University groups ask us for a mobile research robot with a sensor mast, to drive among people in offices and laboratories.
We plan 25 a year. It is a premium instrument: how it moves and how easily it is repaired count for more than its price.

1. It starts off in any direction from standstill, without first turning round, and can turn while it travels. Top speed is 1.25 m/s, with at least 1 m/s² under full load.
2. It carries 100 kg on a flat deck 750 to 900 mm above the floor.
3. It weighs less than 180 kg, can turn on the spot in a 750 mm doorway and passes under a 2.0 m lintel.
4. Floors are indoor and level, with ledges up to 5 mm. All driven wheels stay on the floor over them.
5. It runs 4 hours. Our chargers are for 48 V. One person can change the batteries, lifting no more than 15 kg at a time.
6. It senses obstacles all round, near the floor and at table height, at least every 20 degrees.
7. It holds the laboratories' 24 V laser scanner (155 x 156 x 185 mm, M6 threads in its sides, 180 degree view) and keeps at least 160 degrees of that view free ahead.
8. The mast carries a steerable camera 1.3 to 1.6 m up and gives a second picture of the whole circle at once. It stands a 100 N sideways push at 1.4 m.
9. A person standing at the robot has a screen and a keyboard.
10. It stops when it touches something, and by hand from any side, within 1.5 m from full speed with full load.
11. Our maker is a small machine and sheet-metal shop. It can pay for a few small, simple moulds, but not for press dies or casting patterns. Two fitters build each robot with hand tools and an arbor press.

**Design reasoning**

**What the load and the floor ask**

I budget 162 kg for the robot, so 262 kg loaded, or 262 × 9.81 / 4 = 643 N on each wheel. The controller limits the force at the floor to 320 N, which gives 320 / 262 = 1.22 m/s².

With the robot's own centre of mass at an estimated 0.45 m and the load's at 0.99 m, the whole has its centre at (162 × 0.45 + 100 × 0.99) / 262 = 0.66 m. That height decides how many wheels I need.

**Moving sideways at once**

| Choice | Loses | Taken |
|---|---|---|
| Wheel | Roller-rim wheels: a 24 mm roller needs 1.39 × 643 = 890 N to climb 5 mm sideways. Steered wheels without offset must turn before they move sideways. | Powered casters: the axle trails the steering axis by 20 mm, so the steering motor pushes sideways at once |
| Trail | 40 mm: the wheel opening grows to 185 mm and leaves 5 mm of base plate outside it | 20 mm, opening 145 mm, 25 mm left |
| Number | Three: tipping line 212 / 2 − 20 = 86 mm out, tips at 1.3 m/s² | Four: 212 / √2 − 20 = 130 mm, tips at 1.9 m/s², or 1.5 once its springs lean |
| Rolling drive | Motor on the fork: endless steering then needs sliding contacts | Both motors on the housing, with gears down the steering axis |
| Batteries | One block: a 42 kg lift | Four cartridges of about 11 kg |
| Doors | Four: the scanner's slot leaves 11 mm strips at its ends | Three, with 89 mm strips |

**One caster: torque through the steering axis**

All eight motors are the same: 48 V, 1.0 N m, 2,000 rpm.

- **Rolling:** the ratio is 63/21 × 18/23 × 45/15 = 7.04. At 1.25 m/s the 110 mm wheel makes 217 rpm and the motor 1,530. At 90 % efficiency the wheel gets 6.3 N m, or 115 N at the floor. It needs 80 N.
- **Steering:** the ratio is 3, which gives 2.9 N m. Pushing 80 N sideways takes 80 × 0.020 = 1.6 N m. Pushing 80 N straight ahead, the rolling drive twists the fork with 80 × 0.055 / 3 × 23/18 = 1.9 N m, which this motor must hold. In between, the two add up to 2.5 N m at most. The rest, and short peaks up to 8.1 N m, are for tyre scrub, still to be tested.

The driveshaft stands 31.8 mm from the steering axis and its 22 mm bearings reach out to 42.8 mm. The ring bearing therefore has a 95 mm bore. This leaves 4.7 mm of fork wall, but only 1.2 mm over the top 2 mm. A small bearing above the gears steadies the fork.

The axle's flange sets the bevel mesh, and a slit fork leg clamps the axle and locks the bearing preload.

**Keeping four wheels down**

Each module slides on three 12 mm rods. Two coils of 28 N/mm, each round a urethane spring of 8 N/mm, give 72 N/mm per wheel. The payload sinks it 245 / 72 = 3.4 mm. Travel is 24 mm up and 1.5 mm down. A 5 mm ledge under one wheel shares out as 1.25 mm at each corner, which the 1.5 mm of droop just covers. Reaching the upper stop takes 27.5 × 72 N plus the module's weight, about 2.1 kN. On the point of tipping, two loaded corners sink 643 / 72 = 8.9 mm and two rise 4.9 mm. Over 300 mm this lean brings the centre 660 × 13.8 / 300 = 30 mm nearer the tipping line.

**A round body that sees**

Each door carries two bands of eight flat facets, so 24 sonars stand at 15 degree steps in each ring, 148 and 784 mm up. Each has an infrared sensor beside it.

The scanner's axis lies 218 mm ahead of the middle. A slot reaching 42.5 degrees each way in the 297 mm skin ends level with that axis, so it clips only 0.3 degrees on each side.

The batteries lie low between the casters. Each slides out on nylon strips past its open door. They hold 48 × 33 = 1,584 Wh, of which new ones give about 80 %, 1,270 Wh, in four hours. Four hours at an assumed 260 W take 1,040 Wh.

**Deck, shelf and mast**

The deck is 9.53 mm plate on a sheet-metal card frame. With 981 N at its rim, 193 mm ahead of the frame, a 300 mm wide strip sees 981 × 193 / 4,540 = 42 MPa, and yields at 240.

The mast is 25 × 1.5 mm tube. The 100 N push acts 244 mm above its foot: 24,400 / 614 = 40 MPa, of about 205 at yield. A crossbar holds the pan-tilt camera. On top, a camera looks up into a convex mirror for the whole circle.

**Pieces for 25 robots a year**

| Pieces | Material | Process, and what it asks |
|---|---|---|
| Main housing, fork | 6061-T6 | Milled; fork turned first. Both steering-bearing seats of the housing are cut from below |
| Spur and helical gears, driveshaft | 42CrMo4 | Turned, hobbed, teeth hardened; hubs stay below the tooth roots |
| Idler shaft | 42CrMo4 | Turned |
| Axle, spring bolts, bearing clamps | Stainless 303 | Turned |
| Wheel hub, tread | PA6-GF30, TPU | Moulded round the bought bevel gear; ribs and flats lock them |
| Sensor holders, 1,200 a year | ABS | Moulded; draft |
| Grease boot | NBR | Moulded |
| Base plate, deck, middle plate | 6061-T6 | Laser-cut, drilled |
| Skins, bands, frame, trays | 5052-H32 | Laser-cut, then rolled or bent |
| Shelf | 5052-H32 | Spun, for its raised rim |
| Mast, crossbar | Stainless 304 | Sawn tube |

Motors, bevel gears, bearings, batteries, sensors, computer, cameras and displays are bought.

**Leads and the stop circuit**

No wire crosses a steering joint. Motor leads hang free over the suspension travel, and door leads cross near the hinges. The doors' sensor leads stay behind the skins and the bands: a loop outside would stand about 20 mm beyond the bumper edges and could snag. Battery leads are 16 mm², behind a 125 A fuse.

Two stop buttons, on the deck and on the shelf, and pressure-sensitive edges round the base plate and the deck open the contactor and put 10 ohm across every motor. The computer stays on.

**Building and repairing**

Rods go on the base plate, then the finished modules from above, then posts, batteries, electronics bay, deck, doors, shelf and mast. For repair, with the doors open, a module lifts off its rods, its motors rising into a bay in the middle plate, and comes out between the posts. At the front the scanner and its bracket come off first, and two bays have a bar across them to unscrew.

**Check against the brief**

1. Any direction: met, but steering is held to 25 rad/s, and 25 rad/s × 20 mm limits motion straight across the wheels to 0.5 m/s until they swing round. Speed: met. Full steering speed on top of full travel speed would ask 2,240 rpm of the drive motor, so the controller keeps it to 2,000 rpm by slowing the steering: at full travel speed this gets (2,000 − 1,530) / 3 = 157 rpm, or 16 rad/s. Turning while travelling: met, as 1 rad/s at full speed asks 1,530 × 1.462 / 1.25 + 29 = 1,820 rpm. Acceleration: met, 1.22 m/s².
2. Deck height: met, 836 mm. 100 kg: the deck bears it, but the need is missed, as the load's centre must lie within (2,570 × 0.10 − 320 × 0.66) / 981 = 0.047 m of the middle, or 320 N could tip the robot; the middle plate's sag is to be tested. The casters must stand further out, a distance to be worked out against the doorway, and stops on the deck must keep the load's centre within what they bear. None of the changes in this list is in the model that follows; all of them hold up its release. The shelf leaves 275 mm above the deck, so tall loads mean taking it off, with the mast and a stop button, which opens the stop circuit: a substitute button is to be worked out.
3. Mass: 162 kg estimated, to be weighed. Doorway: met, 633 mm swept. Height: met, 1,767 mm.
4. Contact over a 5 mm step under one wheel: met with the payload at steady speed, 1.25 of 4.9 mm droop. Missed in braking toward a caster, which takes (290 × 0.66 + 2,570 × 0.020) / 0.424 = 573 N off the opposite wheel, and the step 1.25 × 72 = 90 N more, of its 643 N. Missed too in starting off with the wheels still ahead of their steering axes, where 320 N takes 619 N off the leading wheel before the step's 90 N. Empty, only 0.25 mm of droop is left, which 0.25 × 72 = 18 N less weight on one corner uses up: to be tested. On a narrow 5 mm sill that lifts two opposite wheels at once, the empty robot's other two corners meet their bumper tubes after 1.5 mm. The raised corners give the other 3.5 mm and take 3.5 × 72 = 252 N more each, which leaves 162 × 9.81 / 4 − 252 = 145 N on each of the other wheels. The trail moves 162 × 9.81 × 20 / (2 × 212) = 75 N from one of these to the other, so at steady speed the lighter one keeps 70 N and stays down. A mass off centre can use that up: to be tested. Braking there takes 290 × 0.45 / 0.424 = 308 N, and speeding up 320 × 0.45 / 0.424 = 340 N: both missed. Casters further out and more droop, both to be worked out, must keep the wheels down. Climbing from standstill takes 0.46 × 643 = 295 N for one wheel. Two wheels meeting the ledge together take 590 N, over the 320 N limit: missed from standstill. The controller must turn the robot to climb with one at a time; a run-up is to be tested.
5. 48 V: met. Four hours: met at 260 W with new batteries; the draw is to be tested, and the wear they may reach worked out. Lift: met, about 11 kg.
6. Sensing: met, 15 degrees. Eight sonars share one ranging module, so a sweep to 5 m takes 8 × 29 ms = 0.23 s.
7. Scanner: met, 179 degrees.
8. Camera: met, 1,476 mm. Whole circle: met. Push: met in the tube; the shelf sheet under it is to be tested.
9. Screen and keyboard: met; they take up deck space.
10. By hand: met from the sides and the rear; from the front the monitor and the microphone stand before the shelf's button, so that reach is to be tested. Touch: met at the edges of the base plate and the deck; to be tested on the doors, whose contact sensors only report to the computer; missed below the base plate and at the shelf and mast, which feel nothing. A pressure-sensitive skirt, hung high enough to clear the ledges when payload and braking sink the plate, and edges round the shelf and on all that stands out from the mast must open the contactor too. Still to be worked out are the skirt's room outside the wheels, which reach 212 + 20 + 55 = 287 mm out and move with the casters, and inputs for the new edges, as the power board's two are taken. Distance: braking starts at an estimated 290 N and fades with speed, so the distance is 262 × 1.25² / 290 = 1.41 m. The drive rotors act as about 37 kg more, which makes it 1.61 m: missed, unless friction, still to be measured, shortens it enough. A lower resistance, switched in as the speed falls, must keep the force up. There is no holding brake, so the robot creeps on a ramp and must not be left on one; the brief's floors are level.
11. Tooling: met, four small moulds and a spinning former for the shelf. Arbor press: the force for the ring bearing's seat is to be worked out. Price and fitting hours: not costed.

design.py (build123d, millimetres) builds the pieces and their assembly, and ends with product, the parts list, where each made piece names the folder of its shop programs. Its other words: bodies: what moves as one, the first standing still; joins: how the copies of a body hold; joints: a tree, each at 0 in the pose drawn; stops: copies that meet at the end of a range; couples: gears, screws, belts and cables; rolls: how it runs on the floor; springs: their two ends; cables: drawn only; order: each copy with the way it comes from, and how far; show: about six seconds of the product at work; along: threaded on before the wire is fixed; carries: the load of its use; yearly: how many are made in a year; spec: the ratings, loads, sizes and flows of such a product; drives: what moves each axis; tools: tool points with their payload. Part 1 of 4:

FILE: design.py
"""Holonomic research robot: four sprung powered casters, three sonar doors, a shelf and a camera mast."""

from collections import defaultdict
from math import acos, atan, atan2, cos, degrees, hypot, pi, radians, sin, sqrt, tan

from build123d import *


# ---- Standard parts
PITCH = {3: 0.5, 4: 0.7, 5: 0.8, 6: 1.0, 8: 1.25, 12: 1.0, 6.35: 1.27}  # 12 is M12x1, 6.35 the 1/4-20 tripod thread
CLEAR = {3: 3.4, 4: 4.5, 5: 5.5, 6: 6.6, 8: 8.4, 6.35: 7.0}
CAP_HEAD = {4: (7, 3), 5: (8.5, 4), 6: (10, 5)}  # ISO 4762: head, key
BUTTON_HEAD = {3: (5.7, 1.65, 2), 4: (7.6, 2.2, 2.5), 5: (9.5, 2.75, 3), 6: (10.5, 3.3, 4), 6.35: (11.1, 3.4, 4)}  # ISO 7380: head, height, key
BEARINGS = {"6919": (95, 130, 18, 105), "6000": (10, 26, 8, 15.1), "6900": (10, 22, 6, 13.8), "6801": (12, 21, 5, 14.9)}  # bore, outside, width, inner ring
STANDOFF_D, STANDOFF_L, CLINCH_D = 4.2, 10, 5.4
LEAD_IN, PRESS = 0.5, 0.03
SEATS = {size: outside - (0.06 if outside > 100 else 0.01) for size, (_, outside, _, _) in BEARINGS.items()}  # M7 bores; tighter for the ring bearing, whose housing runs warm
SLIP, FLOAT = 0.01, 0.5  # a shaft's second bearing floats: the ring that stands still against the load has this play across, and this room along
JOURNALS = {size: bore + (0.015 if bore > 50 else 0.006) for size, (bore, _, _, _) in BEARINGS.items()}  # k5

# ---- Body
FRONT = -7.5  # the robot's front, turned from -y
FACETS, DOORS, CASTERS = 24, 3, 4
CASTER_NAMES, DOOR_NAMES = ("front", "right", "rear", "left"), ("front", "right", "left")
FACET = 360 / FACETS
PLATE_R, PLATE_T, PLATE_TOP, DECK_TOP = 308, 9.53, 110, 836  # 24-sided base plate and deck, radius to the flats
TRIM_OUT, TRIM_LIP, TRIM_T = 6, 2.5, 1.5
WHEEL_OPENING = 145  # clears the wheel at the top of its travel

# ---- Caster: wheel and fork. Heights are above the floor
CASTER_R, TRAIL, WHEEL_D, TREAD_W = 212, 20, 110, 20
AXLE_Z = WHEEL_D / 2
HUB_R, HUB_W, HUB_RECESS_R, HUB_WALL = 46, 22, 41.5, 4
KEY_RIB_H, KEY_RIB_W, KEY_NOTCHES, KEY_NOTCH_D, BOSS_GROOVE = 2.5, 4, 24, 5, (1.5, 3)  # a notched rib locks the tread on the hub, and a groove the hub on the gear
FORK_D, FORK_TIP_R, FORK_SHOULDER, FORK_TOP, FORK_BOSS_D, FORK_BOSS_TOP = 102, 17, 131, 151, 30, 161.5
FORK_FRONT_Z, FORK_BACK_Z = 113, 78  # where the legs begin to taper
TREAD_GAP, TREAD_ROOF, BOOT_SIDE, CLAMP_SIDE, HUB_ROOF = 24, 114, 27, 16, 101
AXLE_D, AXLE_END, AXLE_PLAY, SLIT_W = 15, 44, 0.02, 1.5
AXLE_DATUM, AXLE_FLANGE, AXLE_FLANGE_T, SPOT_FACE = 45.5, 19, 2, 20  # the axle's flange lies on a spot face of the fork, and so sets the bevel pair's mesh
RETAINER_STEP, RETAINER_T = 88, 1.9  # a ring under the steering gear keeps the ring bearing on the fork
CLAMP_X, CLAMP_Y, CLAMP_SEAT, COUNTERBORE = 7.5, 31, 49, 10
PINION_BORE, SHAFT_BORE, IDLER_FOOT, IDLER_SCREW_SEAT, MAGNET_Z = 29, 16, 125, 119.5, 126.5
IDLER_BUSH_BORE, IDLER_BUSH_D, IDLER_END_PLAY, SPACER_BORE = 12.1, 14.8, 0.3, 10.2
BOOT_R, BOOT_T, BOOT_LIP, BOOT_BACK, BOOT_WINDOW = 40, 2, 7.3, 26.8, 28

# ---- Caster: gears. Module and tooth counts
MODULE, BACKLASH, HELIX = 1.5, 0.06, 15
PINION_TEETH, GEAR_TEETH, CENTRAL_TEETH, OFFSET_TEETH, BEVEL_PINION_TEETH, BEVEL_TEETH = 21, 63, 23, 18, 15, 45
GEAR_W, PINION_RISE, PINION_L, PINION_HUB = 11, 0.5, 21, 27
GEAR_SCREW_R, GEAR_SCREW_SEAT = 27, 5.5
CENTRAL_Z, CENTRAL_W, CENTRAL_L, CENTRAL_HUB, DRIVE_HUB = 163.5, 13.5, 31.5, 28, 44
OFFSET_Z, BEVEL_FOOT, BEVEL_TOP, BEVEL_BORE, BEVEL_FLAT, BEVEL_FACE, BEVEL_SHIFT = 164, 79, 99, 8, 3.2, 10, 0.3
BEVEL_BOSS, BEVEL_BACK, BEVEL_DISC, BEVEL_FRONT, BEVEL_DISC_R = 36, -13, 7, 15, 34.5  # along the axle, from the wheel's middle
DRIVE_GEAR_Z = CENTRAL_Z + CENTRAL_W
MOTOR_CENTRES = MODULE * (PINION_TEETH + GEAR_TEETH) / 2
SHAFT_CENTRES = MODULE * (CENTRAL_TEETH + OFFSET_TEETH) / 2 / cos(radians(HELIX))
SHAFT_SIDE = sqrt(SHAFT_CENTRES**2 - TRAIL**2)  # the driveshaft's axis meets the axle
SHAFT_ANGLE = degrees(atan2(-SHAFT_SIDE, TRAIL))
STEER_RATIO = GEAR_TEETH / PINION_TEETH
ROLL_RATIO = STEER_RATIO * OFFSET_TEETH / CENTRAL_TEETH * BEVEL_TEETH / BEVEL_PINION_TEETH

# ---- Caster: housing, motors, suspension. x runs across the module, y away from the robot's middle
HOUSING_W, HOUSING_L, HOUSING_H, HOUSING_Z = 219.7, 166.6, 76.2, 134
CORNER = (61, 18)
GEAR_ROOM, GEAR_ROOF, TOP_HOLE = 112, 197, 20
MOTOR_D, MOTOR_L, MOTOR_ANGLE, MOTOR_PILOT, MOTOR_PCD, MOTOR_SHAFT, MOTOR_SHAFT_L, KEY_W = 101.6, 122, 19, 38.1, 82.55, 14, 60, 5
MOTOR_NM, MOTOR_PEAK_NM, MOTOR_RPM = 1.0, 2.8, 2000
MOTOR_SCREW_SEAT, MOTOR_LEAD_Z, ENCODER_D, ENCODER_H = 46, 100, 56, 18
RODS = [(80, 45), (-80, 45), (0, -81)]
BOLTS = [(86.5, -2.5), (-86.5, -2.5)]
ROD_D, ROD_L, BUSH_D, BUSH_L, BUMPER_D, BUMPER_WALL = 12, 98, 16, 30, 18, 3.15  # two bushings on each rod, with grease between them
ROD_FOOT, ROD_SEAT = 6.5, 12.03  # each rod stands in a bore of the base plate
BUMP, DROOP = 24, 1.5  # the empty robot rides just off its bumper tubes, so that it cannot lean far; the payload takes 3.4 mm
SPRING_D, SPRING_WIRE, SPRING_COILS, SPRING_L, SPRING_FREE, SPRING_BORE, SPRING_FLOOR = 28, 4, 6.75, 63.5, 67, 29, 6  # 28 N/mm, preset and ground; a wheel needs 2.1 kN to reach the stop
BUFFER_D, BUFFER_BORE = 17, 12.5  # a urethane spring of the same free length stands inside each coil: it damps it, and stiffens toward the end of the travel
BOLT_SHANK, BOLT_BORE, BOLT_GUIDE, BOLT_HEAD_D, BOLT_HEAD, BOLT_TAIL, TOMMY_D, TOMMY_Z = 10, 10.5, 12, 27, 4, 22, 4, 6
RING_CLAMP_R, RING_CLAMP_ANGLES, RING_CLAMP = 70.5, (68, 112, -68, -112), (10, 2.9, 18, 2)  # foot and head, each across and high: they hold the ring bearing in its seat
HOME_ANGLE, HOME_R, HOME_PITCH, HOME_H = -31, 71.5, 12, 8

# ---- Doors. Angles run from the middle of a door
SKIN_R, SKIN_T, SKIN_BOTTOM, SKIN_TOP, SKIN_ANGLE = 297, 1.9, 112, 824, 59.7
SLOT_ANGLE, SLOT_BOTTOM, SLOT_TOP = 42.5, 460, 493
DOOR_SAG, SKIN_FOOT = 3.5, 6  # a door sinks under its own weight, so its lower edge stands this much higher, except for these degrees at the hinge
BAND_R, BAND_T, BAND_BEND, BAND_GAP, BAND_LEDGE, TAB_W, TAB_L = 310, 1.52, 1.6, 2, 35, 74, 12.5
SONAR_ZS = (148, 784)
BAND_SKIRT = SONAR_ZS[0] - SKIN_BOTTOM - DOOR_SAG
SONAR_D, SONAR_FLANGE, SONAR_DEPTH, SONAR_SCREW_R, IR_OFFSET, IR_PITCH, IR_LENS = 38, 43, 5, 25.5, 28, 14, 5
STATIONS = [FACET * (k - 3.5) for k in range(FACETS // DOORS)]
BAND_STATIONS = [STATIONS[k] for k in (0, 2, 5, 7)]  # these holders are also screwed to the skin
HOLDER_T, HOLDER_BOSS, HOLDER_PILOT = 2, 5.5, 1.8
RIB_R, RIB_T, RIB_ANGLE, RIB_ZS = 281, 6.35, 57, (362, 732)
RIB_SCREWS = (-55.5, -32.5, -22.5, -7.5, 17.5, 55.5)
PIVOT_ANGLE, PIN_D, PIN_L, PIN_TIP, PIN_KEY, DOOR_SWING, STOP_PIN_ANGLE = -63.4, 6, 11.5, 4, (3, 3), 120, 52  # the hinge lies beyond the seam, so that the open door clears a battery
BLOCK_ANGLE, BLOCK_L, BLOCK_W, BLOCK_SCREW, TONGUE_T = -57.2, 22, 8, 7, 4
NOTCH_H, SKIN_NOTCH, BAND_NOTCH = 4.6, 4.2, 27  # a door's free edge passes over the next door's hinge
BLOCK_R = SKIN_R + BLOCK_W / 2
PIVOT_R, TONGUE_L = BLOCK_R / cos(radians(BLOCK_ANGLE - PIVOT_ANGLE)), BLOCK_R * tan(radians(BLOCK_ANGLE - PIVOT_ANGLE))
STAY_ANGLE, STAY_DOOR_R, STAY_DECK_R, EYELET_T = -12, 288, 262, 0.8  # a cord ends each door's swing
LATCH_ANGLE, LATCH_FRONT_Z, LATCH_REAR_Z, CAM_R, CAM_T, CAM_L, CAM_W, CAM_SQUARE, CAM_PLAY = 50, 335, 431, 263.5, 4.76, 52, 18, 7, 1.6
SENSOR_BOARD_ANGLE, SENSOR_BOARD_Z, SENSOR_BOARD_R, RAIL_SCREW = -37, 622, 278, 6
CONTACTS, CONTACT_PITCH = [(-25.5, 311), (25.5, 311), (54, 682)], 19
HARNESS_ANGLE, HARNESS_SLOT, HARNESS_ZS, RIB_NOTCH = -30, 1.2, (8, 33), (16, 8)  # the leads enter the bands through slots
LOOM_ANGLE, LOOM_CLAMP_Z, LOOM_CLAMP_PITCH, LOOM_CLIP_Z, LOOM_EYE = 46.8, 410, 13, 510, 10  # the leads pass beside the scanner's slot, through a screwed clamp and a stuck clip
EARTH_SCREW = (57.3, 315)

# ---- Frame and electrics
POST_D, POST_AT, SHELF_Z, SHELF_R, SHELF_T = 16, (124, 236), 380, 278, 6.35  # the middle plate and its posts
MIDDLE_TOP = SHELF_Z + SHELF_T
BAY_W, BAY_R, CATCH_R, CATCH_ANGLE, CATCH_TURNS = 226, 172, 243, 31, (180, 270)  # a module lifts off its rods through its bay; two bays are bridged for the rear latches
BATTERY, BATTERY_R, TERMINAL_AT, TERMINAL_D, TERMINAL_H = (130, 195, 165), 171.5, (42, 77.5), 16, 15  # stock 33 Ah case, with its terminals toward the door
LUG_T, FUSE, HEAVY_D = 3, (22, 48, 24), 8  # the heavy leads are 16 mm2
TRAY_T, TRAY_BEND, TRAY_LIP, STRAP_W, STRAP_FOOT, STRAP_SCREW = 1.9, 2, 16, 25, 116, 109
RUNNER, RUNNER_X, APRON_W, TRAY_LOCK, PULL_TAB, FINGER_HOLE = (20, 213, 6.35), 40, 100, (40, 107), (32, 38), 20  # battery, strap and tray slide out as one, with their own door open and the next one shut, over its hinge and the edge trim
KEEPER, KEEPER_Y = (10, RUNNER[2] + TRAY_T + 0.3, 22, 2), -130  # the tray's forked tail slides under a keeper, and one screw by the door locks it
FOAM_T, FOAM_SQUEEZED = 5, 3.5
STRAP_H, STRAP_LEG = BATTERY[2] + FOAM_SQUEEZED, (BATTERY[1] + TRAY_T) / 2 + 0.2
FRAME_T, FRAME_BEND, FRAME_X, FRAME_Y, FRAME_L, FLANGE, FLANGE_SCREW = 2.28, 2.5, 138, 45, 320, 26, 16
FRAME_H = DECK_TOP - PLATE_T - MIDDLE_TOP
FRAME_SCREW_YS, BACK_H, BACK_SCREW_ZS = (-110, 0, 110), 400, (-170, 0, 170)
BOARD, BOARD_HOLES, BOARD_T = (140, 110), (128, 98), 1.6
SENSOR_BOARD, SENSOR_BOARD_HOLES = (150, 130), (132, 64)
PLUGS = {"XT60": (16, 8.2, 10, 11.7, (14.2, 7)), "XT30": (10.2, 7.4, 6, 11.7, (6.4, 6)), "IDC 20": (30, 6, 6, 10.2, (15, 4)),  # length, width, height, the socket's top, the way for the leads
         "Micro-Fit 16": (25, 8.3, 7, 11.6, (16, 4)), **{f"XH {pins}": (2.5 * pins + 2.3, 5.7, 4, 8.7, (4.2, 4)) for pins in (2, 3, 4, 5)}}
CASTER_SOCKETS = {"supply": (-20, -45, 0, "XT60"), "steering motor": (-32, -20, 0, "XT30"), "drive motor": (39, -20, 0, "XT30"),  # x, y, angle, plug
                  "steering encoder": (-48, 47, 0, "XH 4"), "drive encoder": (-30, 47, 0, "XH 4"), "home": (-14, 47, 0, "XH 3"), "bus in": (28, 47, 0, "XH 5"), "bus out": (47, 47, 0, "XH 5")}
POWER_SOCKETS = {"battery": (-61, 26, 90, "XT60"), "converter": (-42, 45, 90, "XT30"), "charge": (-46, -46, -90, "XT30"), "charger": (-16, -46, -90, "XT30"), "inhibit": (12, -48, 0, "XH 2"),
                 "precharge": (-64, 0, 90, "XH 2"), "coil": (-64, -14, 90, "XH 2"), "deck stop": (-27, 48, 0, "XH 2"), "shelf stop": (-14, 48, 0, "XH 2"),
                 "upper edge": (13, 48, 0, "XH 2"), "lower edge": (28, -48, 0, "XH 2"), "computer": (29, 48, 0, "XH 3"), "bus out": (47, 48, 0, "XH 5"),
                 **{f"{side} door": (63, 32 - 17 * k, 90, "XH 4") for k, side in enumerate(DOOR_NAMES)}}
SENSOR_SOCKETS = {"upper sonars": (-34, 57, 0, "Micro-Fit 16"), "lower sonars": (34, -57, 180, "Micro-Fit 16"), "upper infrared": (36, 57, 0, "IDC 20"), "lower infrared": (-36, -57, 0, "IDC 20"),
                  "bus": (68, 0, 90, "XH 4"), **{f"contact {k}": (-68, 28 - 14 * k, 90, "XH 2") for k in (1, 2, 3)}}
RANGING, RANGING_LEGS, RANGING_AT = (45, 56, 1.6), 4, {"upper": (-24.5, 0, 0), "lower": (24.5, 0, 180)}  # one stock ranging module for each band, on two pin headers
RANGING_HEADERS = {"logic": (0, -25, 9, 2.54), "sonar": (-9.5, 25, 2, 7.62)}  # x, y, pins, pitch
CASTER_BOARD_AT = [(-82, -90), (82, -90)]  # on a frame side, from its middle
POWER_BOARD_AT, CONTACTOR_AT, FUSE_BLOCK_AT, CONVERTER_AT, FAN_AT = (40, -110), (-80, -62), (-82, -150), (0, 30), (0, 145)  # on the frame back, from its middle
CONTACTOR_HOLES, FUSE_BLOCK_HOLES, CONVERTER_HOLES, FAN_HOLES, FAN_D = 64, (60, 76), (176, 70), 71.5, 76
COMPUTER, COMPUTER_Y, COMPUTER_HOLES = (220, 130, 290), -45, (244, 100)
SCANNER, SCANNER_Y, SCANNER_Z, SCANNER_MIRROR = (155, 156, 185), -202, 413, -16
SCANNER_SCREWS, BRACKET_L, BRACKET_Y, BRACKET_H, BRACKET_HOLES = [(45, 20), (45, 60)], 60, -157, 105, [(x, y) for x in (-55, 55) for y in (-4, 22)]
CABLE_WAYS, CABLE_WAY_D = [(188, -140), (188, 140), (-188, 140), (-188, -140), (0, 110)], 40  # front, right, rear and left caster; batteries
DECK_WAY, STOP_AT, SWITCH_AT, SOCKET_AT, SHELF_STOP_AT = (60, -40), (0, 215), (-80, 215), (80, 215), (-65, 95)
SMALL_PANEL, LARGE_PANEL = (24, 46), (48, 66)  # a panel part's body, and the pitch of its two screws

# ---- Superstructure
PILLAR_D, PILLAR_AT, TRAY_Z, TRAY_D, TRAY_H, TRAY_WALL = 14, (219, 92), 1111, 500, 26, 3.04  # the shelf and its posts
TRAY_TOP = TRAY_Z + TRAY_WALL
TRAY_WAY, TRAY_WAY_D, GROMMET_WALL = (-30, 20), 30, 3
TUBE_D, TUBE_WALL, MAST_Y, MAST_TOP, BAR_Y, BAR_Z, BAR_L = 25, 1.5, -48, 1580, -80, 1359, 384
TUBE_BORE = TUBE_D + 0.1
FOOT_D, FOOT_T, FOOT_HUB, FOOT_H, FOOT_PCD = 100, 8, 38, 42, 84
CROSS_W, CROSS_H, CROSS_TAIL, CROSS_SCREW, CROSS_SET = 49, 33, 28, 20, 16
COLLAR_D, COLLAR_H, COLLAR_Z, END_CAP_D, END_CAP_L = 41, 16, 1401, 31, 12
HEAD_D, HEAD_H, HEAD_FLATS, HEAD_SCREW, PLUG_L = 29, 46, 26, 23, 20
SADDLE_XS, SADDLE_W, SADDLE_GAP, SADDLE_R, SADDLE_TOP, SADDLE_BRIDGE, SADDLE_DEPTH = (-108, 57), 42, 24, 17, 30, 20, 44
PAD, PAD_SCREW, HEAD_ROOM = (54, 46, 9), 16.5, 12  # the camera comes off with its plate, whose two screws a key reaches beside the crossbar
OMNI, OMNI_Z = (66, 60, 105), 1549
GLASS_D, GLASS_WALL, GLASS_L, RING_H, RING_STEP, RING_BORE, BARREL_D, CAP_D, CAP_H = 70, 2, 88, 12, 4, 36, 35.9, 72, 11
MIRROR_R, MIRROR_H, NEEDLE_D, NEEDLE_L = 27, 21, 2, 66
CAMERA_BASE_H, CAMERA_TILT_Z, CAMERA_HEAD, CAMERA_YAW, CAMERA_PAN = 28, 78, (116, 88, 55), -10, 17.5
DISPLAY, DISPLAY_AT, DISPLAY_TILT, DISPLAY_SCREWS, DISPLAY_SCREW_Z, DISPLAY_GAP = (283, 207, 36), (-170, 884), 18, (18, 180), -22, 8
STAND_YS, STAND_HOLES = (-150, -80), (240, 40)
MONITOR, MONITOR_AT, MONITOR_YAW = (102, 70, 152), (-38, -135), -8
RADIO, RADIOS, ANTENNA_X, ANTENNA_H = (51, 60, 29), [(112, 68, 0), (24, 148, 180)], -15, 300
MICROPHONE_AT, WHIP_AT = (-108, -130), (-215, -140)
SEAM_W, OMNI_SEAM_Z, CAMERA_SEAMS, MONITOR_SEAM_YS = 1, 96, (28, 52), (-24, -4)
KEYBOARD, KEYBOARD_AT, MOUSE, MOUSE_AT = (294, 110), (14, -220, 3.5), (62, 104, 38), (195, -162, 7.5)

ON_FLOOR = (Align.CENTER, Align.CENTER, Align.MIN)
HANGING = (Align.CENTER, Align.CENTER, Align.MAX)
FLIP = Rot(180, 0, 0)


# ======== Sketches and cutters that many pieces share
def polar(radius, angle, about=(0, 0)):
    return about[0] + radius * cos(radians(angle)), about[1] + radius * sin(radians(angle))


def grid(across, along):
    return [(x * across / 2, y * along / 2) for x in (-1, 1) for y in (-1, 1)]


def half_section(*corners):
    """The sketch of a turned piece: corners (radius, height), with a third number where one is chamfered."""
    points = []
    for before, corner, after in zip(corners[-1:] + corners, corners, corners[1:] + corners[:1]):
        here = Vector(corner[:2])
        points += [here + (Vector(other[:2]) - here).normalized() * corner[2] for other in (before, after)] if len(corner) == 3 else [here]
    with BuildSketch(Plane.XZ) as section:
        Polygon(*points, align=None)
    return section.sketch


def ring_section(bore, outside, length, edge=LEAD_IN):
    return half_section((bore / 2, 0, edge), (outside / 2, 0, edge), (outside / 2, length, edge), (bore / 2, length, edge))


def drill_depth(d, depth):
    """How far the tap drill's full diameter goes for a thread of that depth."""
    return depth + 2.5 * PITCH[d]


def tapped(d, depth):
    """Cuts a blind tapped hole down from each current location."""
    core, floor = (d - PITCH[d]) / 2, -drill_depth(d, depth)
    with BuildPart() as hole:
        revolve(half_section((0, 0), (0, floor - core * tan(radians(31))), (core, floor), (core, -depth), (d / 2, -depth), (d / 2, 0)), Axis.Z)
    add(hole.part, mode=Mode.SUBTRACT)


def sunk(d, depth, lead=0):
    """Cuts a flat-bottomed hole down from each current location, with a lead-in at its mouth."""
    mouth = [(d / 2, -lead), (d / 2 + lead, 0)] if lead else [(d / 2, 0)]
    with BuildPart() as hole:
        revolve(half_section((0, 0), (0, -depth), (d / 2, -depth), *mouth), Axis.Z)
    add(hole.part, mode=Mode.SUBTRACT)


def bent_section(plane, corners, thickness, radius):
    """The section of bent sheet, from the corners of its middle line."""
    with BuildSketch(plane) as section:
        with BuildLine():
            FilletPolyline(*corners, radius=radius + thickness / 2)
        trace(line_width=thickness)
    return section.sketch


def sector(inner, outer, angle):
    """Part of a ring about the robot's axis, reaching that angle to each side of -y."""
    with BuildSketch() as sketch:
        with BuildLine():
            arcs = [CenterArc((0, 0), radius, -90 - angle, 2 * angle) for radius in (inner, outer)]
            for end in (0, 1):
                Line(arcs[0] @ end, arcs[1] @ end)
        make_face()
    return sketch.sketch


def on_door(angle, radius, height):
    """A place on a door, with z pointing out of the robot and y up."""
    return Rot(0, 0, angle) * Pos(0, -radius, height) * Rot(90, 0, 0)


def seam(plane, size, corner=1, depth=0.6):
    """Cuts a groove round a case, whose section in that plane is a rounded rectangle."""
    with BuildSketch(plane) as groove:
        Rectangle(size[0] + 4, size[1] + 4)
        RectangleRounded(size[0] - 2 * depth, size[1] - 2 * depth, corner, mode=Mode.SUBTRACT)
    extrude(groove.sketch, SEAM_W / 2, both=True, mode=Mode.SUBTRACT)


def pitch_radius(teeth, helix=0):
    return MODULE * teeth / 2 / cos(radians(helix))


def tip_radius(teeth, helix=0):
    return pitch_radius(teeth, helix) + MODULE


def half_tooth(radius, pitch, thickness, pressure=radians(20)):
    """Half the angle that an involute tooth takes up at that radius."""
    here = acos(min(pitch * cos(pressure) / radius, 1))
    return degrees(thickness / 2 / pitch + tan(pressure) - pressure - tan(here) + here)


def twist(teeth, helix, length):
    return degrees(length * tan(radians(helix)) / pitch_radius(teeth, helix))


def cut_teeth(teeth, width, helix=0):
    """Cuts the tooth gaps from z = 0 upward; there a tooth points along +x."""
    pitch, pressure = pitch_radius(teeth, helix), atan(tan(radians(20)) / cos(radians(helix)))
    root, tip = pitch - 1.25 * MODULE, pitch + 1.25 * MODULE
    foot = max(root, pitch * cos(pressure))
    gap = lambda radius, side: polar(radius, 180 / teeth - twist(teeth, helix, 1) + side * (180 / teeth - half_tooth(radius, pitch, pi * pitch / teeth - BACKLASH, pressure)))
    with BuildSketch(Plane.XY.offset(-1)) as section:
        with BuildLine():
            for side in (-1, 1):
                ThreePointArc(gap(foot, side), gap((foot + tip) / 2 - 0.2, side), gap(tip, side))
                if foot > root:
                    Line(gap(root, side), gap(foot, side))
            for radius in (root, tip):
                Line(gap(radius, -1), gap(radius, 1))
        make_face()
    face = section.sketch.face()
    if helix:
        cutter = Solid.extrude_linear_with_rotation(face, (0, 0, -1), (0, 0, width + 2), twist(teeth, helix, width + 2))
    else:
        cutter = Solid.extrude(face, (0, 0, width + 2))
    with PolarLocations(0, teeth):
        add(cutter, mode=Mode.SUBTRACT)


def bevel_teeth(teeth, mate, shift, apex):
    """Adds the straight teeth of a bevel wheel whose cone points up to apex; a tooth points along +x."""
    cone, distance = atan2(teeth, mate), MODULE * hypot(teeth, mate) / 2
    pitch = pitch_radius(teeth) / cos(cone)
    thickness = MODULE * (pi / 2 + 2 * shift * tan(radians(20))) - 2 * BACKLASH
    root, tip = pitch - MODULE * (1.5 - shift), pitch + MODULE * (1 + shift)
    foot = max(root, pitch * cos(radians(20)))
    sections = []
    for length in (distance, distance - BEVEL_FACE):
        out = Vector(sin(cone), 0, -cos(cone))
        flank = lambda radius, side: Vector(polar(radius, side * half_tooth(radius, pitch, thickness), (-pitch, 0))) * (length / distance)
        with BuildSketch(Plane(Vector(0, 0, apex) + out * length, x_dir=(cos(cone), 0, sin(cone)), z_dir=out)) as section:
            with BuildLine():
                for side in (-1, 1):
                    ThreePointArc(flank(foot, side), flank((foot + tip) / 2, side), flank(tip, side))
                    if foot > root:
                        Line(flank(root, side), flank(foot, side))
                for radius in (root, tip):
                    Line(flank(radius, -1), flank(radius, 1))
            make_face()
        sections.append(section.sketch.face().outer_wire())
    with PolarLocations(0, teeth):
        add(Solid.make_loft(sections, ruled=True))


def bevel_root(teeth, mate, shift, apex):
    """The outer and the inner end of a bevel wheel's root cone, as (radius, height), a little beyond the teeth's ends."""
    cone, distance, depth = atan2(teeth, mate), MODULE * hypot(teeth, mate) / 2, MODULE * (1.25 - shift)
    radius, drop = distance * sin(cone) - depth * cos(cone), distance * cos(cone) + depth * sin(cone)
    return [(radius * length / distance, apex - drop * length / distance) for length in (distance + 0.3, distance - BEVEL_FACE - 0.3)]


# ======== Caster module
MOTORS = [polar(MOTOR_CENTRES, angle) for angle in (MOTOR_ANGLE, 180 - MOTOR_ANGLE)]  # steering motor, drive motor
MOTOR_SCREWS = [polar(MOTOR_PCD / 2, angle + turn, at) for at, angle in zip(MOTORS, (MOTOR_ANGLE, 180 - MOTOR_ANGLE)) for turn in (-90, 0, 90)]
HOME_SCREWS = [polar(side * HOME_PITCH / 2, HOME_ANGLE + 90, polar(HOME_R, HOME_ANGLE)) for side in (-1, 1)]
RING_CLAMP_SCREWS = [polar(RING_CLAMP_R, angle) for angle in RING_CLAMP_ANGLES]
GEAR_SCREWS = [polar(GEAR_SCREW_R, SHAFT_ANGLE + 45 + 90 * k) for k in range(4)]
SHAFT_AT = (TRAIL, -SHAFT_SIDE)
RING_TOP = FORK_SHOULDER + BEARINGS["6919"][2]
RING_SEAT = RING_TOP - HOUSING_Z


def housing_outline():
    """Two round corners under the motors, an arc that follows the doors, and a nose toward the robot's middle."""
    corner_r = HOUSING_W / 2 - CORNER[0]
    outer_r = hypot(CORNER[0], CORNER[1] + CASTER_R) + corner_r
    nose = RODS[2]
    nose_r = nose[1] - (outer_r - CASTER_R - HOUSING_L)
    reach = (CORNER[0], CORNER[1] - nose[1])
    flank = degrees(atan2(reach[1], reach[0]) - acos((nose_r - corner_r) / hypot(*reach)))
    blend = degrees(atan2(CORNER[1] + CASTER_R, CORNER[0]))
    with BuildSketch() as outline:
        with BuildLine():
            side = Line(polar(nose_r, flank, nose), polar(corner_r, flank, CORNER))
            corner = CenterArc(CORNER, corner_r, flank, blend - flank)
            mirror([side, corner], Plane.YZ)
            CenterArc((0, -CASTER_R), outer_r, blend, 180 - 2 * blend)
            CenterArc(nose, nose_r, -180 - flank, 180 + 2 * flank)
        make_face()
    return outline.sketch


def make_main_housing():
    with BuildPart() as housing:
        extrude(housing_outline(), HOUSING_H, dir=(0, 0, 1))
        with Locations(FLIP):
            sunk(SEATS["6919"], RING_SEAT, LEAD_IN)
            sunk(GEAR_ROOM, GEAR_ROOF - HOUSING_Z)
            sunk(TOP_HOLE, HOUSING_H)
        with Locations(Pos(0, 0, GEAR_ROOF - HOUSING_Z) * FLIP):
            sunk(SEATS["6000"], BEARINGS["6000"][2], LEAD_IN)
        with Locations(*[Pos(*at, 0) * FLIP for at in RODS], *[Pos(*at, HOUSING_H) for at in RODS]):
            sunk(BUSH_D, HOUSING_H / 2 + 1, LEAD_IN)
        with Locations(*[Pos(*at, 0) * FLIP for at in RING_CLAMP_SCREWS]):
            tapped(4, 12)
        with Locations(*[Pos(*at, 0) * FLIP for at in MOTOR_SCREWS]):
            sunk(COUNTERBORE, MOTOR_SCREW_SEAT)
            sunk(CLEAR[5], HOUSING_H)
        with Locations(*[Pos(*at, 0) * FLIP for at in HOME_SCREWS]):
            tapped(3, 10)
        with Locations(*[(*at, HOUSING_H) for at in MOTORS]):
            sunk(MOTOR_PILOT, HOUSING_H - RING_SEAT + 1, LEAD_IN)
        with Locations(*[(*at, HOUSING_H) for at in BOLTS]):
            sunk(SPRING_BORE, HOUSING_H - SPRING_FLOOR)
            sunk(BOLT_BORE, HOUSING_H)
    return housing.part


def fork_section():
    """The fork as turned. Its origin lies on the steering axis, on the floor."""
    seat, boss, foot = JOURNALS["6919"] / 2, FORK_BOSS_D / 2 - 0.01, AXLE_Z - FORK_TIP_R
    return half_section((0, foot), (FORK_D / 2, foot), (FORK_D / 2, FORK_SHOULDER), (seat, FORK_SHOULDER), (seat, RING_TOP, 1), (RETAINER_STEP / 2, RING_TOP), (RETAINER_STEP / 2, FORK_TOP), (boss, FORK_TOP),
                        (boss, FORK_BOSS_TOP, LEAD_IN), (6, FORK_BOSS_TOP, 0.3), (6, IDLER_FOOT), (0, IDLER_FOOT))


def fork_taper():
    """What is cut off the legs, seen along the axle."""
    axle, wide = (TRAIL, AXLE_Z), FORK_D / 2
    ends, feet = [(-wide, FORK_FRONT_Z), (wide, FORK_BACK_Z)], []
    for (x, z), side in zip(ends, (1, -1)):
        feet.append(polar(FORK_TIP_R, degrees(atan2(z - AXLE_Z, x - TRAIL) + side * acos(FORK_TIP_R / hypot(x - TRAIL, z - AXLE_Z))), axle))
    with BuildSketch(Plane.XZ) as taper:
        with BuildLine():
            ThreePointArc(feet[0], polar(FORK_TIP_R, -90, axle), feet[1])
            Polyline(feet[1], ends[1], (wide + 5, FORK_BACK_Z), (wide + 5, 0), (-wide - 5, 0), (-wide - 5, FORK_FRONT_Z), ends[0], feet[0])
        make_face()
    return taper.sketch


def make_fork():
    with BuildPart() as fork:
        revolve(fork_section(), Axis.Z)
        extrude(fork_taper(), FORK_D, both=True, mode=Mode.SUBTRACT)
        Box(2 * FORK_D, TREAD_GAP, TREAD_ROOF, align=ON_FLOOR, mode=Mode.SUBTRACT)
        with Locations((0, (CLAMP_SIDE - BOOT_SIDE) / 2)):
            Box(2 * FORK_D, CLAMP_SIDE + BOOT_SIDE, HUB_ROOF, align=ON_FLOOR, mode=Mode.SUBTRACT)
        with Locations(Pos(TRAIL, FORK_D / 2, AXLE_Z) * Rot(-90, 0, 0)):
            sunk(AXLE_D, FORK_D)
        with Locations(Pos(TRAIL, -FORK_D / 2, AXLE_Z) * Rot(90, 0, 0)):
            sunk(SPOT_FACE, FORK_D / 2 - AXLE_DATUM)
        with Locations(Pos(*SHAFT_AT, 0) * FLIP):  # the pinion's bore leaves the groove for the boot's fins
            sunk(PINION_BORE, HUB_ROOF)
            sunk(BEARINGS["6900"][1] + SLIP, HUB_ROOF + BEARINGS["6900"][2] + FLOAT)
        with Locations((*SHAFT_AT, FORK_TOP)):
            sunk(SEATS["6900"], BEARINGS["6900"][2], 0.3)
            sunk(SHAFT_BORE, FORK_TOP - HUB_ROOF)
        with Locations(FLIP):
            sunk(COUNTERBORE, IDLER_SCREW_SEAT)
            sunk(CLEAR[5], IDLER_FOOT)
        with Locations(*[(*at, FORK_TOP) for at in GEAR_SCREWS]):
            tapped(5, 12)
        with Locations((TRAIL, 0, AXLE_Z)):  # split collar
            Box(FORK_D, FORK_D, SLIT_W, align=(Align.MAX, Align.MIN, Align.CENTER), mode=Mode.SUBTRACT)
        with Locations(Pos(CLAMP_X, CLAMP_Y, 0) * FLIP):
            sunk(COUNTERBORE, CLAMP_SEAT)
            sunk(CLEAR[5], AXLE_Z)
            tapped(5, CLAMP_SEAT + 18)
        with Locations(Pos(0, FORK_D / 2, MAGNET_Z) * Rot(-90, 0, 0)):
            sunk(6.1, 3)
    return fork.part


def pinion_section():
    bore, tip, hub = MOTOR_SHAFT / 2 + 0.01, tip_radius(PINION_TEETH), PINION_HUB / 2
    return half_section((bore, 0, LEAD_IN), (tip, 0, LEAD_IN), (tip, GEAR_W, LEAD_IN), (hub, GEAR_W), (hub, PINION_L, LEAD_IN), (bore, PINION_L, LEAD_IN))


KEY_TOP, PINION_SET_Z = MOTOR_SHAFT / 2 + 2, (GEAR_W + PINION_L) / 2


def make_motor_pinion():
    with BuildPart() as pinion:
        revolve(pinion_section(), Axis.Z)
        cut_teeth(PINION_TEETH, GEAR_W)
        Box(KEY_TOP + 0.3, KEY_W + 0.02, PINION_L, align=(Align.MIN, Align.CENTER, Align.MIN), mode=Mode.SUBTRACT)  # DIN 6885 keyway
        with Locations(Pos(PINION_HUB / 2, 0, PINION_SET_Z) * Rot(0, 90, 0)):
            sunk(4, PINION_HUB / 2)
    return pinion.part


def steering_gear_section():
    return ring_section(FORK_BOSS_D, 2 * tip_radius(GEAR_TEETH), GEAR_W)


def make_steering_gear():
    with BuildPart() as gear:
        revolve(steering_gear_section(), Axis.Z)
        cut_teeth(GEAR_TEETH, GEAR_W)
        with Locations(*[(*at, GEAR_W) for at in GEAR_SCREWS]):
            CounterBoreHole(CLEAR[5] / 2, COUNTERBORE / 2, GEAR_W - GEAR_SCREW_SEAT)
        with Locations((*SHAFT_AT, GEAR_W)):
            Hole(SHAFT_BORE / 2)
    return gear.part


DRIVE_GEAR_L = CENTRAL_L - CENTRAL_W
DRIVE_SET_Z = (GEAR_W + DRIVE_GEAR_L) / 2


def drive_gear_section():
    bore, tip, hub = CENTRAL_HUB / 2, tip_radius(GEAR_TEETH), DRIVE_HUB / 2
    return half_section((bore, 0, LEAD_IN), (tip, 0, LEAD_IN), (tip, GEAR_W, LEAD_IN), (hub, GEAR_W), (hub, DRIVE_GEAR_L, LEAD_IN), (bore, DRIVE_GEAR_L, LEAD_IN))


def make_drive_gear():
    with BuildPart() as gear:
        revolve(drive_gear_section(), Axis.Z)
        cut_teeth(GEAR_TEETH, GEAR_W)
        with Locations(Pos(DRIVE_HUB / 2, 0, DRIVE_SET_Z) * Rot(0, 90, 0)):
            sunk(4, DRIVE_HUB / 2)
    return gear.part


def central_gear_section():
    seat, width = SEATS["6801"] / 2, BEARINGS["6801"][2]
    tip, hub = tip_radius(CENTRAL_TEETH, HELIX), (CENTRAL_HUB + PRESS) / 2
    return half_section((seat, 0, 0.3), (tip, 0, LEAD_IN), (tip, CENTRAL_W, LEAD_IN), (hub, CENTRAL_W), (hub, CENTRAL_L, LEAD_IN), (seat, CENTRAL_L, 0.3),
                        (seat, CENTRAL_L - width), (seat - 1.5, CENTRAL_L - width), (seat - 1.5, width), (seat, width))


def make_central_gear():
    with BuildPart() as gear:
        revolve(central_gear_section(), Axis.Z)
        cut_teeth(CENTRAL_TEETH, CENTRAL_W, HELIX)
    return gear.part


SHAFT_FOOT = BEVEL_FOOT + 0.5 - OFFSET_Z
SHAFT_STEP, SHAFT_COLLAR, COLLAR_R = HUB_ROOF + 0.5 - OFFSET_Z, FORK_TOP - OFFSET_Z, 6.7


def driveshaft_section():
    """The origin lies under the offset gear."""
    end, journal, tip = BEVEL_BORE / 2 - 0.01, JOURNALS["6900"] / 2, tip_radius(OFFSET_TEETH, HELIX)
    return half_section((0, SHAFT_FOOT), (end, SHAFT_FOOT, 0.3), (end, SHAFT_STEP), (journal, SHAFT_STEP, LEAD_IN), (journal, SHAFT_COLLAR), (COLLAR_R, SHAFT_COLLAR),
                        (COLLAR_R, 0), (tip, 0, LEAD_IN), (tip, GEAR_W, LEAD_IN), (0, GEAR_W))


def make_driveshaft():
    with BuildPart() as shaft:
        revolve(driveshaft_section(), Axis.Z)
        cut_teeth(OFFSET_TEETH, GEAR_W, -HELIX)
        with Locations((BEVEL_FLAT - 0.02, 0, BEVEL_TOP + 0.5 - OFFSET_Z)):  # flat for the bevel pinion
            Box(5, 10, 30, align=(Align.MIN, Align.CENTER, Align.MAX), mode=Mode.SUBTRACT)
        with Locations(Pos(0, 0, SHAFT_FOOT) * FLIP):
            tapped(4, 10)
    return shaft.part


IDLER_STEP = GEAR_ROOF - FLOAT - IDLER_FOOT
IDLER_L = IDLER_STEP + BEARINGS["6000"][2] + 2 * FLOAT


def idler_section():
    body, tip = [(BEARINGS[size][0] - SLIP) / 2 for size in ("6801", "6000")]
    return half_section((0, 0), (body, 0, LEAD_IN), (body, IDLER_STEP), (tip, IDLER_STEP), (tip, IDLER_L, LEAD_IN), (0, IDLER_L))


def make_idler_shaft():
    with BuildPart() as shaft:
        revolve(idler_section(), Axis.Z)
        with Locations(FLIP):
            tapped(5, 12)
        with Locations((0, 0, IDLER_L)):  # a screw and washer stand over the top bearing
            tapped(4, 10)
    return shaft.part


def make_tube(outside, wall, length):
    with BuildPart() as tube:
        Cylinder(outside / 2, length, align=ON_FLOOR)
        Hole(outside / 2 - wall)
    return tube.part


def make_ring(bore, outside, length):
    return make_tube(outside, (outside - bore) / 2, length)


def make_idler_bushing():
    return make_ring(IDLER_BUSH_BORE, IDLER_BUSH_D, CENTRAL_Z - FORK_BOSS_TOP - IDLER_END_PLAY / 2)


def make_idler_spacer():
    """Between the inner rings of the central gear's bearings"""
    return make_ring(IDLER_BUSH_BORE, IDLER_BUSH_D, CENTRAL_L - 2 * BEARINGS["6801"][2])


def make_shaft_spacer():
    return make_ring(SPACER_BORE, 2 * COLLAR_R, FORK_TOP - HUB_ROOF - 2 * BEARINGS["6900"][2])


def make_pinion_spacer():
    return make_ring(BEVEL_BORE + 0.1, 2 * COLLAR_R, HUB_ROOF - BEVEL_TOP)


def make_retaining_ring():
    return make_ring(RETAINER_STEP + 0.4, FORK_D, RETAINER_T)


def step_washer_section(foot_d, foot_h, head_d, head_h):
    """The screw's head lies on z = 0, and the foot points down."""
    bore, high = CLEAR[4] / 2, foot_h + head_h
    return half_section((bore, -high), (foot_d / 2, -high, 0.3), (foot_d / 2, -head_h), (head_d / 2, -head_h), (head_d / 2, 0), (bore, 0))


def make_step_washer(sizes):
    with BuildPart() as washer:
        revolve(step_washer_section(*sizes), Axis.Z)
    return washer.part


def make_guide_bushing():
    with BuildPart() as bushing:
        revolve(ring_section(ROD_D + 0.1, BUSH_D + PRESS, BUSH_L), Axis.Z)
    return bushing.part


def make_bevel_pinion():
    """The origin is the cone's apex; the hub points down."""
    outer, inner = bevel_root(BEVEL_PINION_TEETH, BEVEL_TEETH, BEVEL_SHIFT, 0)
    face, back = AXLE_Z - BEVEL_FOOT, AXLE_Z - BEVEL_TOP
    with BuildPart() as pinion:
        revolve(half_section((0, back), (9, back, LEAD_IN), (9, outer[1]), outer, inner, (inner[0], face), (0, face)), Axis.Z)
        bevel_teeth(BEVEL_PINION_TEETH, BEVEL_TEETH, BEVEL_SHIFT, 0)
        with BuildSketch():
            Circle(BEVEL_BORE / 2)
            split(bisect_by=Plane.YZ.offset(BEVEL_FLAT), keep=Keep.BOTTOM)
        extrude(amount=back, mode=Mode.SUBTRACT)
    return pinion.part


def boss_side(start):
    """The corners of the bevel gear's boss, with its groove, from that height up to the disc."""
    boss, (depth, width) = BEVEL_BOSS / 2, BOSS_GROOVE
    return [(boss, start), (boss, -width / 2), (boss - depth, -width / 2), (boss - depth, width / 2), (boss, width / 2), (boss, BEVEL_DISC)]


def bevel_gear_section():
    seat, width = SEATS["6000"] / 2, BEARINGS["6000"][2]
    outer, inner = bevel_root(BEVEL_TEETH, BEVEL_PINION_TEETH, -BEVEL_SHIFT, SHAFT_SIDE)
    return half_section((seat, BEVEL_BACK, 0.3), *boss_side(BEVEL_BACK), (BEVEL_DISC_R, BEVEL_DISC), (BEVEL_DISC_R, outer[1]), outer, inner, (inner[0] - 1, BEVEL_FRONT), (seat, BEVEL_FRONT, 0.3),
                        (seat, BEVEL_FRONT - width), (seat - 2, BEVEL_FRONT - width), (seat - 2, BEVEL_BACK + width), (seat, BEVEL_BACK + width))


BOSS_FLATS = BEVEL_BOSS - 4  # two flats on the bevel gear's boss key it into the hub


def make_bevel_gear():
    """The wheel's pieces have their origin in its middle, with z along the axle toward the boot."""
    with BuildPart() as gear:
        revolve(bevel_gear_section(), Axis.Z)
        with Locations(*[(side * (BOSS_FLATS / 2 + 2), 0, BEVEL_DISC) for side in (-1, 1)]):
            Box(4, BEVEL_BOSS, BEVEL_DISC - BEVEL_BACK, align=HANGING, mode=Mode.SUBTRACT)
        bevel_teeth(BEVEL_TEETH, BEVEL_PINION_TEETH, -BEVEL_SHIFT, SHAFT_SIDE)
    return gear.part


RIM_DRAFT, HUB_WEB = 0.3, BEVEL_DISC - HUB_WALL


def key_rib():
    with BuildSketch() as rib:
        Circle(HUB_R + KEY_RIB_H)
        Circle(HUB_R - 1, mode=Mode.SUBTRACT)
        with PolarLocations(HUB_R + KEY_RIB_H + 0.5, KEY_NOTCHES, 180 / KEY_NOTCHES):
            Circle(KEY_NOTCH_D / 2, mode=Mode.SUBTRACT)
    return rib.sketch


def make_wheel_hub():
    side, wall = HUB_W / 2, 3.5
    with BuildPart() as hub:
        revolve(half_section((0, HUB_WEB), (HUB_RECESS_R + RIM_DRAFT, HUB_WEB, 0.8), (HUB_RECESS_R + 2 * RIM_DRAFT, -side), (HUB_R - RIM_DRAFT, -side), (HUB_R, 0), (HUB_R - RIM_DRAFT, side),
                             (HUB_RECESS_R + RIM_DRAFT, side), (HUB_RECESS_R, BEVEL_DISC), (0, BEVEL_DISC)), Axis.Z)
        with BuildSketch(Plane.XY.offset(HUB_WEB)):
            Circle(BEVEL_BOSS / 2 + wall)
            Rectangle(BOSS_FLATS + 2 * wall, 2 * BEVEL_BOSS, mode=Mode.INTERSECT)
        extrude(amount=side + HUB_WEB, dir=(0, 0, -1), taper=1)
        extrude(key_rib(), KEY_RIB_W / 2, both=True)
        with BuildPart(mode=Mode.SUBTRACT):  # the room of the gear's boss
            revolve(half_section((0, BEVEL_BACK), *boss_side(BEVEL_BACK), (0, BEVEL_DISC)), Axis.Z)
            Box(BOSS_FLATS, 2 * BEVEL_BOSS, 2 * BEVEL_BOSS, mode=Mode.INTERSECT)
    return hub.part


def make_wheel_tread():
    side, root = TREAD_W / 2, HUB_R - RIM_DRAFT * TREAD_W / HUB_W
    with BuildPart() as tread:
        with BuildSketch(Plane.XZ):
            with BuildLine():
                Polyline((AXLE_Z - 2.5, side - 2), (AXLE_Z - 5, side), (root, side), (HUB_R, 0), (root, -side), (AXLE_Z - 5, -side), (AXLE_Z - 2.5, 2 - side))
                ThreePointArc((AXLE_Z - 2.5, 2 - side), (AXLE_Z, 0), (AXLE_Z - 2.5, side - 2))
            make_face()
        revolve(axis=Axis.Z)
        extrude(key_rib(), KEY_RIB_W / 2, both=True, mode=Mode.SUBTRACT)
    return tread.part


def make_grease_boot():
    """A cup over the bevel gear. The pinion comes in through the window at +y, and a fin stands on each side of it."""
    inner, back = BOOT_R - BOOT_T, BOOT_BACK - BOOT_T
    with BuildPart() as boot:
        revolve(half_section((AXLE_D / 2 + 0.1, BOOT_BACK), (AXLE_D / 2 + 0.1, back), (26, back), (inner - 0.3, 16), (inner, BOOT_LIP), (BOOT_R, BOOT_LIP), (BOOT_R - 0.3, 17), (26.7, BOOT_BACK)), Axis.Z)
        with Locations((0, 17, 0)):
            Box(BOOT_WINDOW, BOOT_R, 2 * BOOT_BACK, align=(Align.CENTER, Align.MIN, Align.MIN), mode=Mode.SUBTRACT)
        with Locations(*[(side * (PINION_BORE / 2 - 2.2), 10, BOOT_BACK) for side in (-1, 1)]):
            Box(BOOT_T, 12, 3, align=ON_FLOOR)
    return boot.part


def make_axle():
    head, body, end = (AXLE_D - AXLE_PLAY) / 2, BEARINGS["6000"][0] / 2 - 0.005, AXLE_DATUM + AXLE_FLANGE_T
    with BuildPart() as axle:
        revolve(half_section((0, -AXLE_END), (body, -AXLE_END, LEAD_IN), (body, BEVEL_FRONT), (head, BEVEL_FRONT), (head, AXLE_DATUM), (AXLE_FLANGE / 2, AXLE_DATUM), (AXLE_FLANGE / 2, end, LEAD_IN), (0, end)), Axis.Z)
    return axle.part


SLEEVE_L, SLEEVE_SLIT = AXLE_END + BEVEL_BACK, 1.6


def sleeve_section():
    return ring_section(BEARINGS["6000"][0], AXLE_D - 0.02, SLEEVE_L, 0.3)


def make_split_sleeve():
    with BuildPart() as sleeve:
        revolve(sleeve_section(), Axis.Z)
        Box(AXLE_D, SLEEVE_SLIT, SLEEVE_L, align=(Align.MAX, Align.CENTER, Align.MIN), mode=Mode.SUBTRACT)
    return sleeve.part


def make_rod(d, length, threads, edge=LEAD_IN):
    """Bright bar with chamfered ends, tapped M6 at one end or at both."""
    with BuildPart() as rod:
        revolve(half_section((0, 0), (d / 2, 0, edge), (d / 2, length, edge), (0, length)), Axis.Z)
        with Locations(*[FLIP, Pos(0, 0, length)][:threads]):
            tapped(6, 15)
    return rod.part


def make_guide_rod():
    return make_rod(ROD_D, ROD_FOOT + ROD_L, 1)


BUMPER_L = HOUSING_Z - DROOP - PLATE_TOP


def make_bumper_tube():
    return make_tube(BUMPER_D, BUMPER_WALL, BUMPER_L)


def make_spring():
    return make_tube(SPRING_D, SPRING_WIRE, SPRING_L)


SPRING_Z = HOUSING_Z + SPRING_FLOOR


def make_spring_buffer():
    return make_ring(BUFFER_BORE, BUFFER_D, SPRING_L)

def spring_bolt_section():
    """Stands on the base plate. The step under its guide ends the module's upward travel"""
    stop, head = SPRING_Z + BUMP - PLATE_TOP, SPRING_Z + SPRING_L - PLATE_TOP
    return half_section((0, -BOLT_TAIL), (4, -BOLT_TAIL, 0.8), (4, 0), (BOLT_SHANK / 2, 0), (BOLT_SHANK / 2, stop), (BOLT_GUIDE / 2, stop), (BOLT_GUIDE / 2, head),
                        (BOLT_HEAD_D / 2, head), (BOLT_HEAD_D / 2, head + BOLT_HEAD, LEAD_IN), (0, head + BOLT_HEAD))


def make_spring_bolt():
    with BuildPart() as bolt:
        revolve(spring_bolt_section(), Axis.Z)
        with Locations(Pos(0, 0, TOMMY_Z) * Rot(0, 90, 0)):  # a motor covers its head, so a tommy bar holds it against the lock nut
            Hole(TOMMY_D / 2)
    return bolt.part


MOTOR_HOLES = [polar(MOTOR_PCD / 2, 90 * k) for k in range(4)]


def make_motor_stator():
    """The flange lies on z = 0, and the leads leave toward -y."""
    with BuildPart() as stator:
        Cylinder(MOTOR_D / 2, MOTOR_L, align=ON_FLOOR)
        Cylinder(MOTOR_PILOT / 2 - 0.02, 2.5, align=HANGING)
        with Locations((0, 0, 25)):
            Cylinder(30.5, 80, align=ON_FLOOR, mode=Mode.SUBTRACT)
        Cylinder(MOTOR_SHAFT / 2 + 0.05, 50, mode=Mode.SUBTRACT)
        Hole(4.05)
        with Locations(*[Pos(*at, 0) * FLIP for at in MOTOR_HOLES]):
            sunk(5, 12)
        with Locations(Pos(0, 2 - MOTOR_D / 2, MOTOR_LEAD_Z) * Rot(90, 0, 0)):
            Cylinder(6, 6, align=ON_FLOOR)
    return stator.part


def make_motor_rotor():
    with BuildPart() as rotor:
        shaft = MOTOR_SHAFT / 2
        revolve(half_section((0, -MOTOR_SHAFT_L), (shaft, -MOTOR_SHAFT_L, LEAD_IN), (shaft, 25.2), (30, 25.2), (30, 104.8), (4, 104.8), (4, MOTOR_L + 12), (0, MOTOR_L + 12)), Axis.Z)
        with Locations((0, 0, 1 - MOTOR_SHAFT_L)):  # its fitted DIN 6885 key
            Box(KEY_TOP, KEY_W, MOTOR_SHAFT_L - 10, align=(Align.MIN, Align.CENTER, Align.MIN))
    return rotor.part


def make_encoder():
    with BuildPart() as encoder:
        with BuildSketch():
            Circle(ENCODER_D / 2)
            Rectangle(30, 33, align=(Align.CENTER, Align.MAX))
        extrude(amount=ENCODER_H)
        with Locations(FLIP):
            sunk(9, 14)
    return encoder.part


def make_homing_sensor():
    """Hangs under the housing, with its nose toward -x."""
    with BuildPart() as sensor:
        Box(9, HOME_PITCH + 8, HOME_H, align=HANGING)
        with Locations((-3, 0, MAGNET_Z - HOUSING_Z)):
            Box(HOME_R - FORK_D / 2 - 5, 5, 6, align=(Align.MAX, Align.CENTER, Align.CENTER))
        with GridLocations(0, HOME_PITCH, 1, 2):
            Hole(CLEAR[3] / 2)
    return sensor.part


# ======== Chassis. Its pieces have the robot's front at -y
def turned_about(angle, x, y):
    return polar(hypot(x, y), degrees(atan2(y, x)) + angle)


CASTER_TURNS = [180 + 360 * k / CASTERS for k in range(CASTERS)]  # front, right, rear, left
DOOR_TURNS = [360 * k / DOORS for k in range(DOORS)]  # front, right, left
at_casters = lambda spots: [turned_about(turn, x, y + CASTER_R) for turn in CASTER_TURNS for x, y in spots]
POSTS = [turned_about(turn, side * POST_AT[0], POST_AT[1]) for turn in CASTER_TURNS for side in (-1, 1)]
TRAY_LOCKS, KEEPERS = [[turned_about(turn + 45, x, BATTERY_R + y) for turn in CASTER_TURNS] for x, y in (TRAY_LOCK, (0, KEEPER_Y))]
PIVOTS = [polar(PIVOT_R, turn + PIVOT_ANGLE - 90) for turn in DOOR_TURNS]
STAY_SCREWS = [polar(STAY_DECK_R, turn + STAY_ANGLE - 90) for turn in DOOR_TURNS]
STOP_PINS = [polar(SKIN_R - SKIN_T - 2.5, turn + STOP_PIN_ANGLE - 90) for turn in DOOR_TURNS]
FRAME_SCREWS = [(side * (FRAME_X + FLANGE_SCREW), FRAME_Y + y) for side in (-1, 1) for y in FRAME_SCREW_YS]
BRACKET_SCREWS = [(x, BRACKET_Y + y) for x, y in BRACKET_HOLES]
COMPUTER_SCREWS = [(x, COMPUTER_Y + y) for x, y in grid(*COMPUTER_HOLES)]
STAND_SCREWS = [(x, sum(STAND_YS) / 2 + y) for x, y in grid(*STAND_HOLES)]
panel_screws = lambda at, size: [(at[0], at[1] + side * size[1] / 2) for side in (-1, 1)]
PANEL_PARTS = {STOP_AT: SMALL_PANEL, SWITCH_AT: LARGE_PANEL, SOCKET_AT: SMALL_PANEL}
PANEL_PART_SCREWS = [spot for part in PANEL_PARTS.items() for spot in panel_screws(*part)]
PILLARS = grid(2 * PILLAR_AT[0], 2 * PILLAR_AT[1])


def holes(d, spots):
    """Cuts round holes in the current sketch."""
    with Locations(*spots):
        Circle(d / 2, mode=Mode.SUBTRACT)


def make_base_plate():
    with BuildPart() as plate:
        with BuildSketch():
            RegularPolygon(PLATE_R, FACETS, major_radius=False)
            holes(WHEEL_OPENING, at_casters([(0, 0)]))
            holes(CLEAR[6], at_casters(RODS) + POSTS)
            holes(CLEAR[8], at_casters(BOLTS))
            holes(CLINCH_D, TRAY_LOCKS)
            holes(4, KEEPERS)
            holes(PIN_D, PIVOTS)
        extrude(amount=PLATE_T)
        with Locations(*[(*at, PLATE_T) for at in at_casters(RODS)]):
            sunk(ROD_SEAT, ROD_FOOT)
    return plate.part


def make_deck():
    with BuildPart() as deck:
        with BuildSketch():
            RegularPolygon(PLATE_R, FACETS, major_radius=False)
            holes(CABLE_WAY_D, [DECK_WAY])
            for at, (body, _) in PANEL_PARTS.items():
                holes(body + 0.5, [at])
            holes(CLEAR[6], PILLARS + [WHIP_AT])
            holes(CLEAR[4], FRAME_SCREWS)
            holes(5, STAND_SCREWS + STOP_PINS)
            holes(4, PANEL_PART_SCREWS + STAY_SCREWS)
            holes(PIN_D, PIVOTS)
        extrude(amount=PLATE_T)
    return deck.part


def make_edge_trim():
    with BuildPart() as trim:
        with BuildSketch(Plane.XY.offset(-TRIM_T)):
            RegularPolygon(PLATE_R + TRIM_OUT, FACETS, major_radius=False)
        extrude(amount=PLATE_T + 2 * TRIM_T)
        fillet(trim.edges().filter_by(Axis.Z, reverse=True), 4.5)
        with BuildSketch(Plane.XY.offset(-TRIM_T)):
            RegularPolygon(PLATE_R - TRIM_LIP, FACETS, major_radius=False)
        extrude(amount=PLATE_T + 2 * TRIM_T, mode=Mode.SUBTRACT)
        with BuildSketch():
            RegularPolygon(PLATE_R, FACETS, major_radius=False)
        extrude(amount=PLATE_T, mode=Mode.SUBTRACT)
    return trim.part


def make_frame_post():
    return make_rod(POST_D, SHELF_Z - PLATE_TOP, 2)


def cam_slots(*angles):
    """Cuts the slots that the latches' cams turn into."""
    with Locations(*[Rot(0, 0, angle) * Pos(-14, -CAM_R - CAM_T / 2) for angle in angles]):
        SlotOverall(58, CAM_T + CAM_PLAY, mode=Mode.SUBTRACT)


def make_middle_plate():
    with BuildPart() as plate:
        with BuildSketch():
            Circle(SHELF_R)
            with PolarLocations(BAY_R + SHELF_R / 2, CASTERS):
                RectangleRounded(SHELF_R, BAY_W, 8, mode=Mode.SUBTRACT)
            fillet(vertices().filter_by(lambda corner: hypot(corner.X, corner.Y) > SHELF_R - 1), 3)
            holes(CLEAR[6], POSTS)
            holes(CABLE_WAY_D, CABLE_WAYS)
            holes(110, [(0, COMPUTER_Y)])  # air for the computer
            holes(CLEAR[4], FRAME_SCREWS)
            holes(5, BRACKET_SCREWS + COMPUTER_SCREWS)
            cam_slots(LATCH_ANGLE)
        extrude(amount=SHELF_T)
    return plate.part


def make_catch_bar():
    """Lies across a bay, under two post screws. It has a slot for either rear door."""
    with BuildPart() as bar:
        with BuildSketch():
            add(sector(CATCH_R, SHELF_R, CATCH_ANGLE))
            fillet(vertices(), 3)
            holes(CLEAR[6], [(side * POST_AT[0], -POST_AT[1]) for side in (-1, 1)])
            cam_slots(*[door + LATCH_ANGLE - bay for door, bay in zip(DOOR_TURNS[1:], CATCH_TURNS)])
        extrude(amount=SHELF_T)
    return bar.part
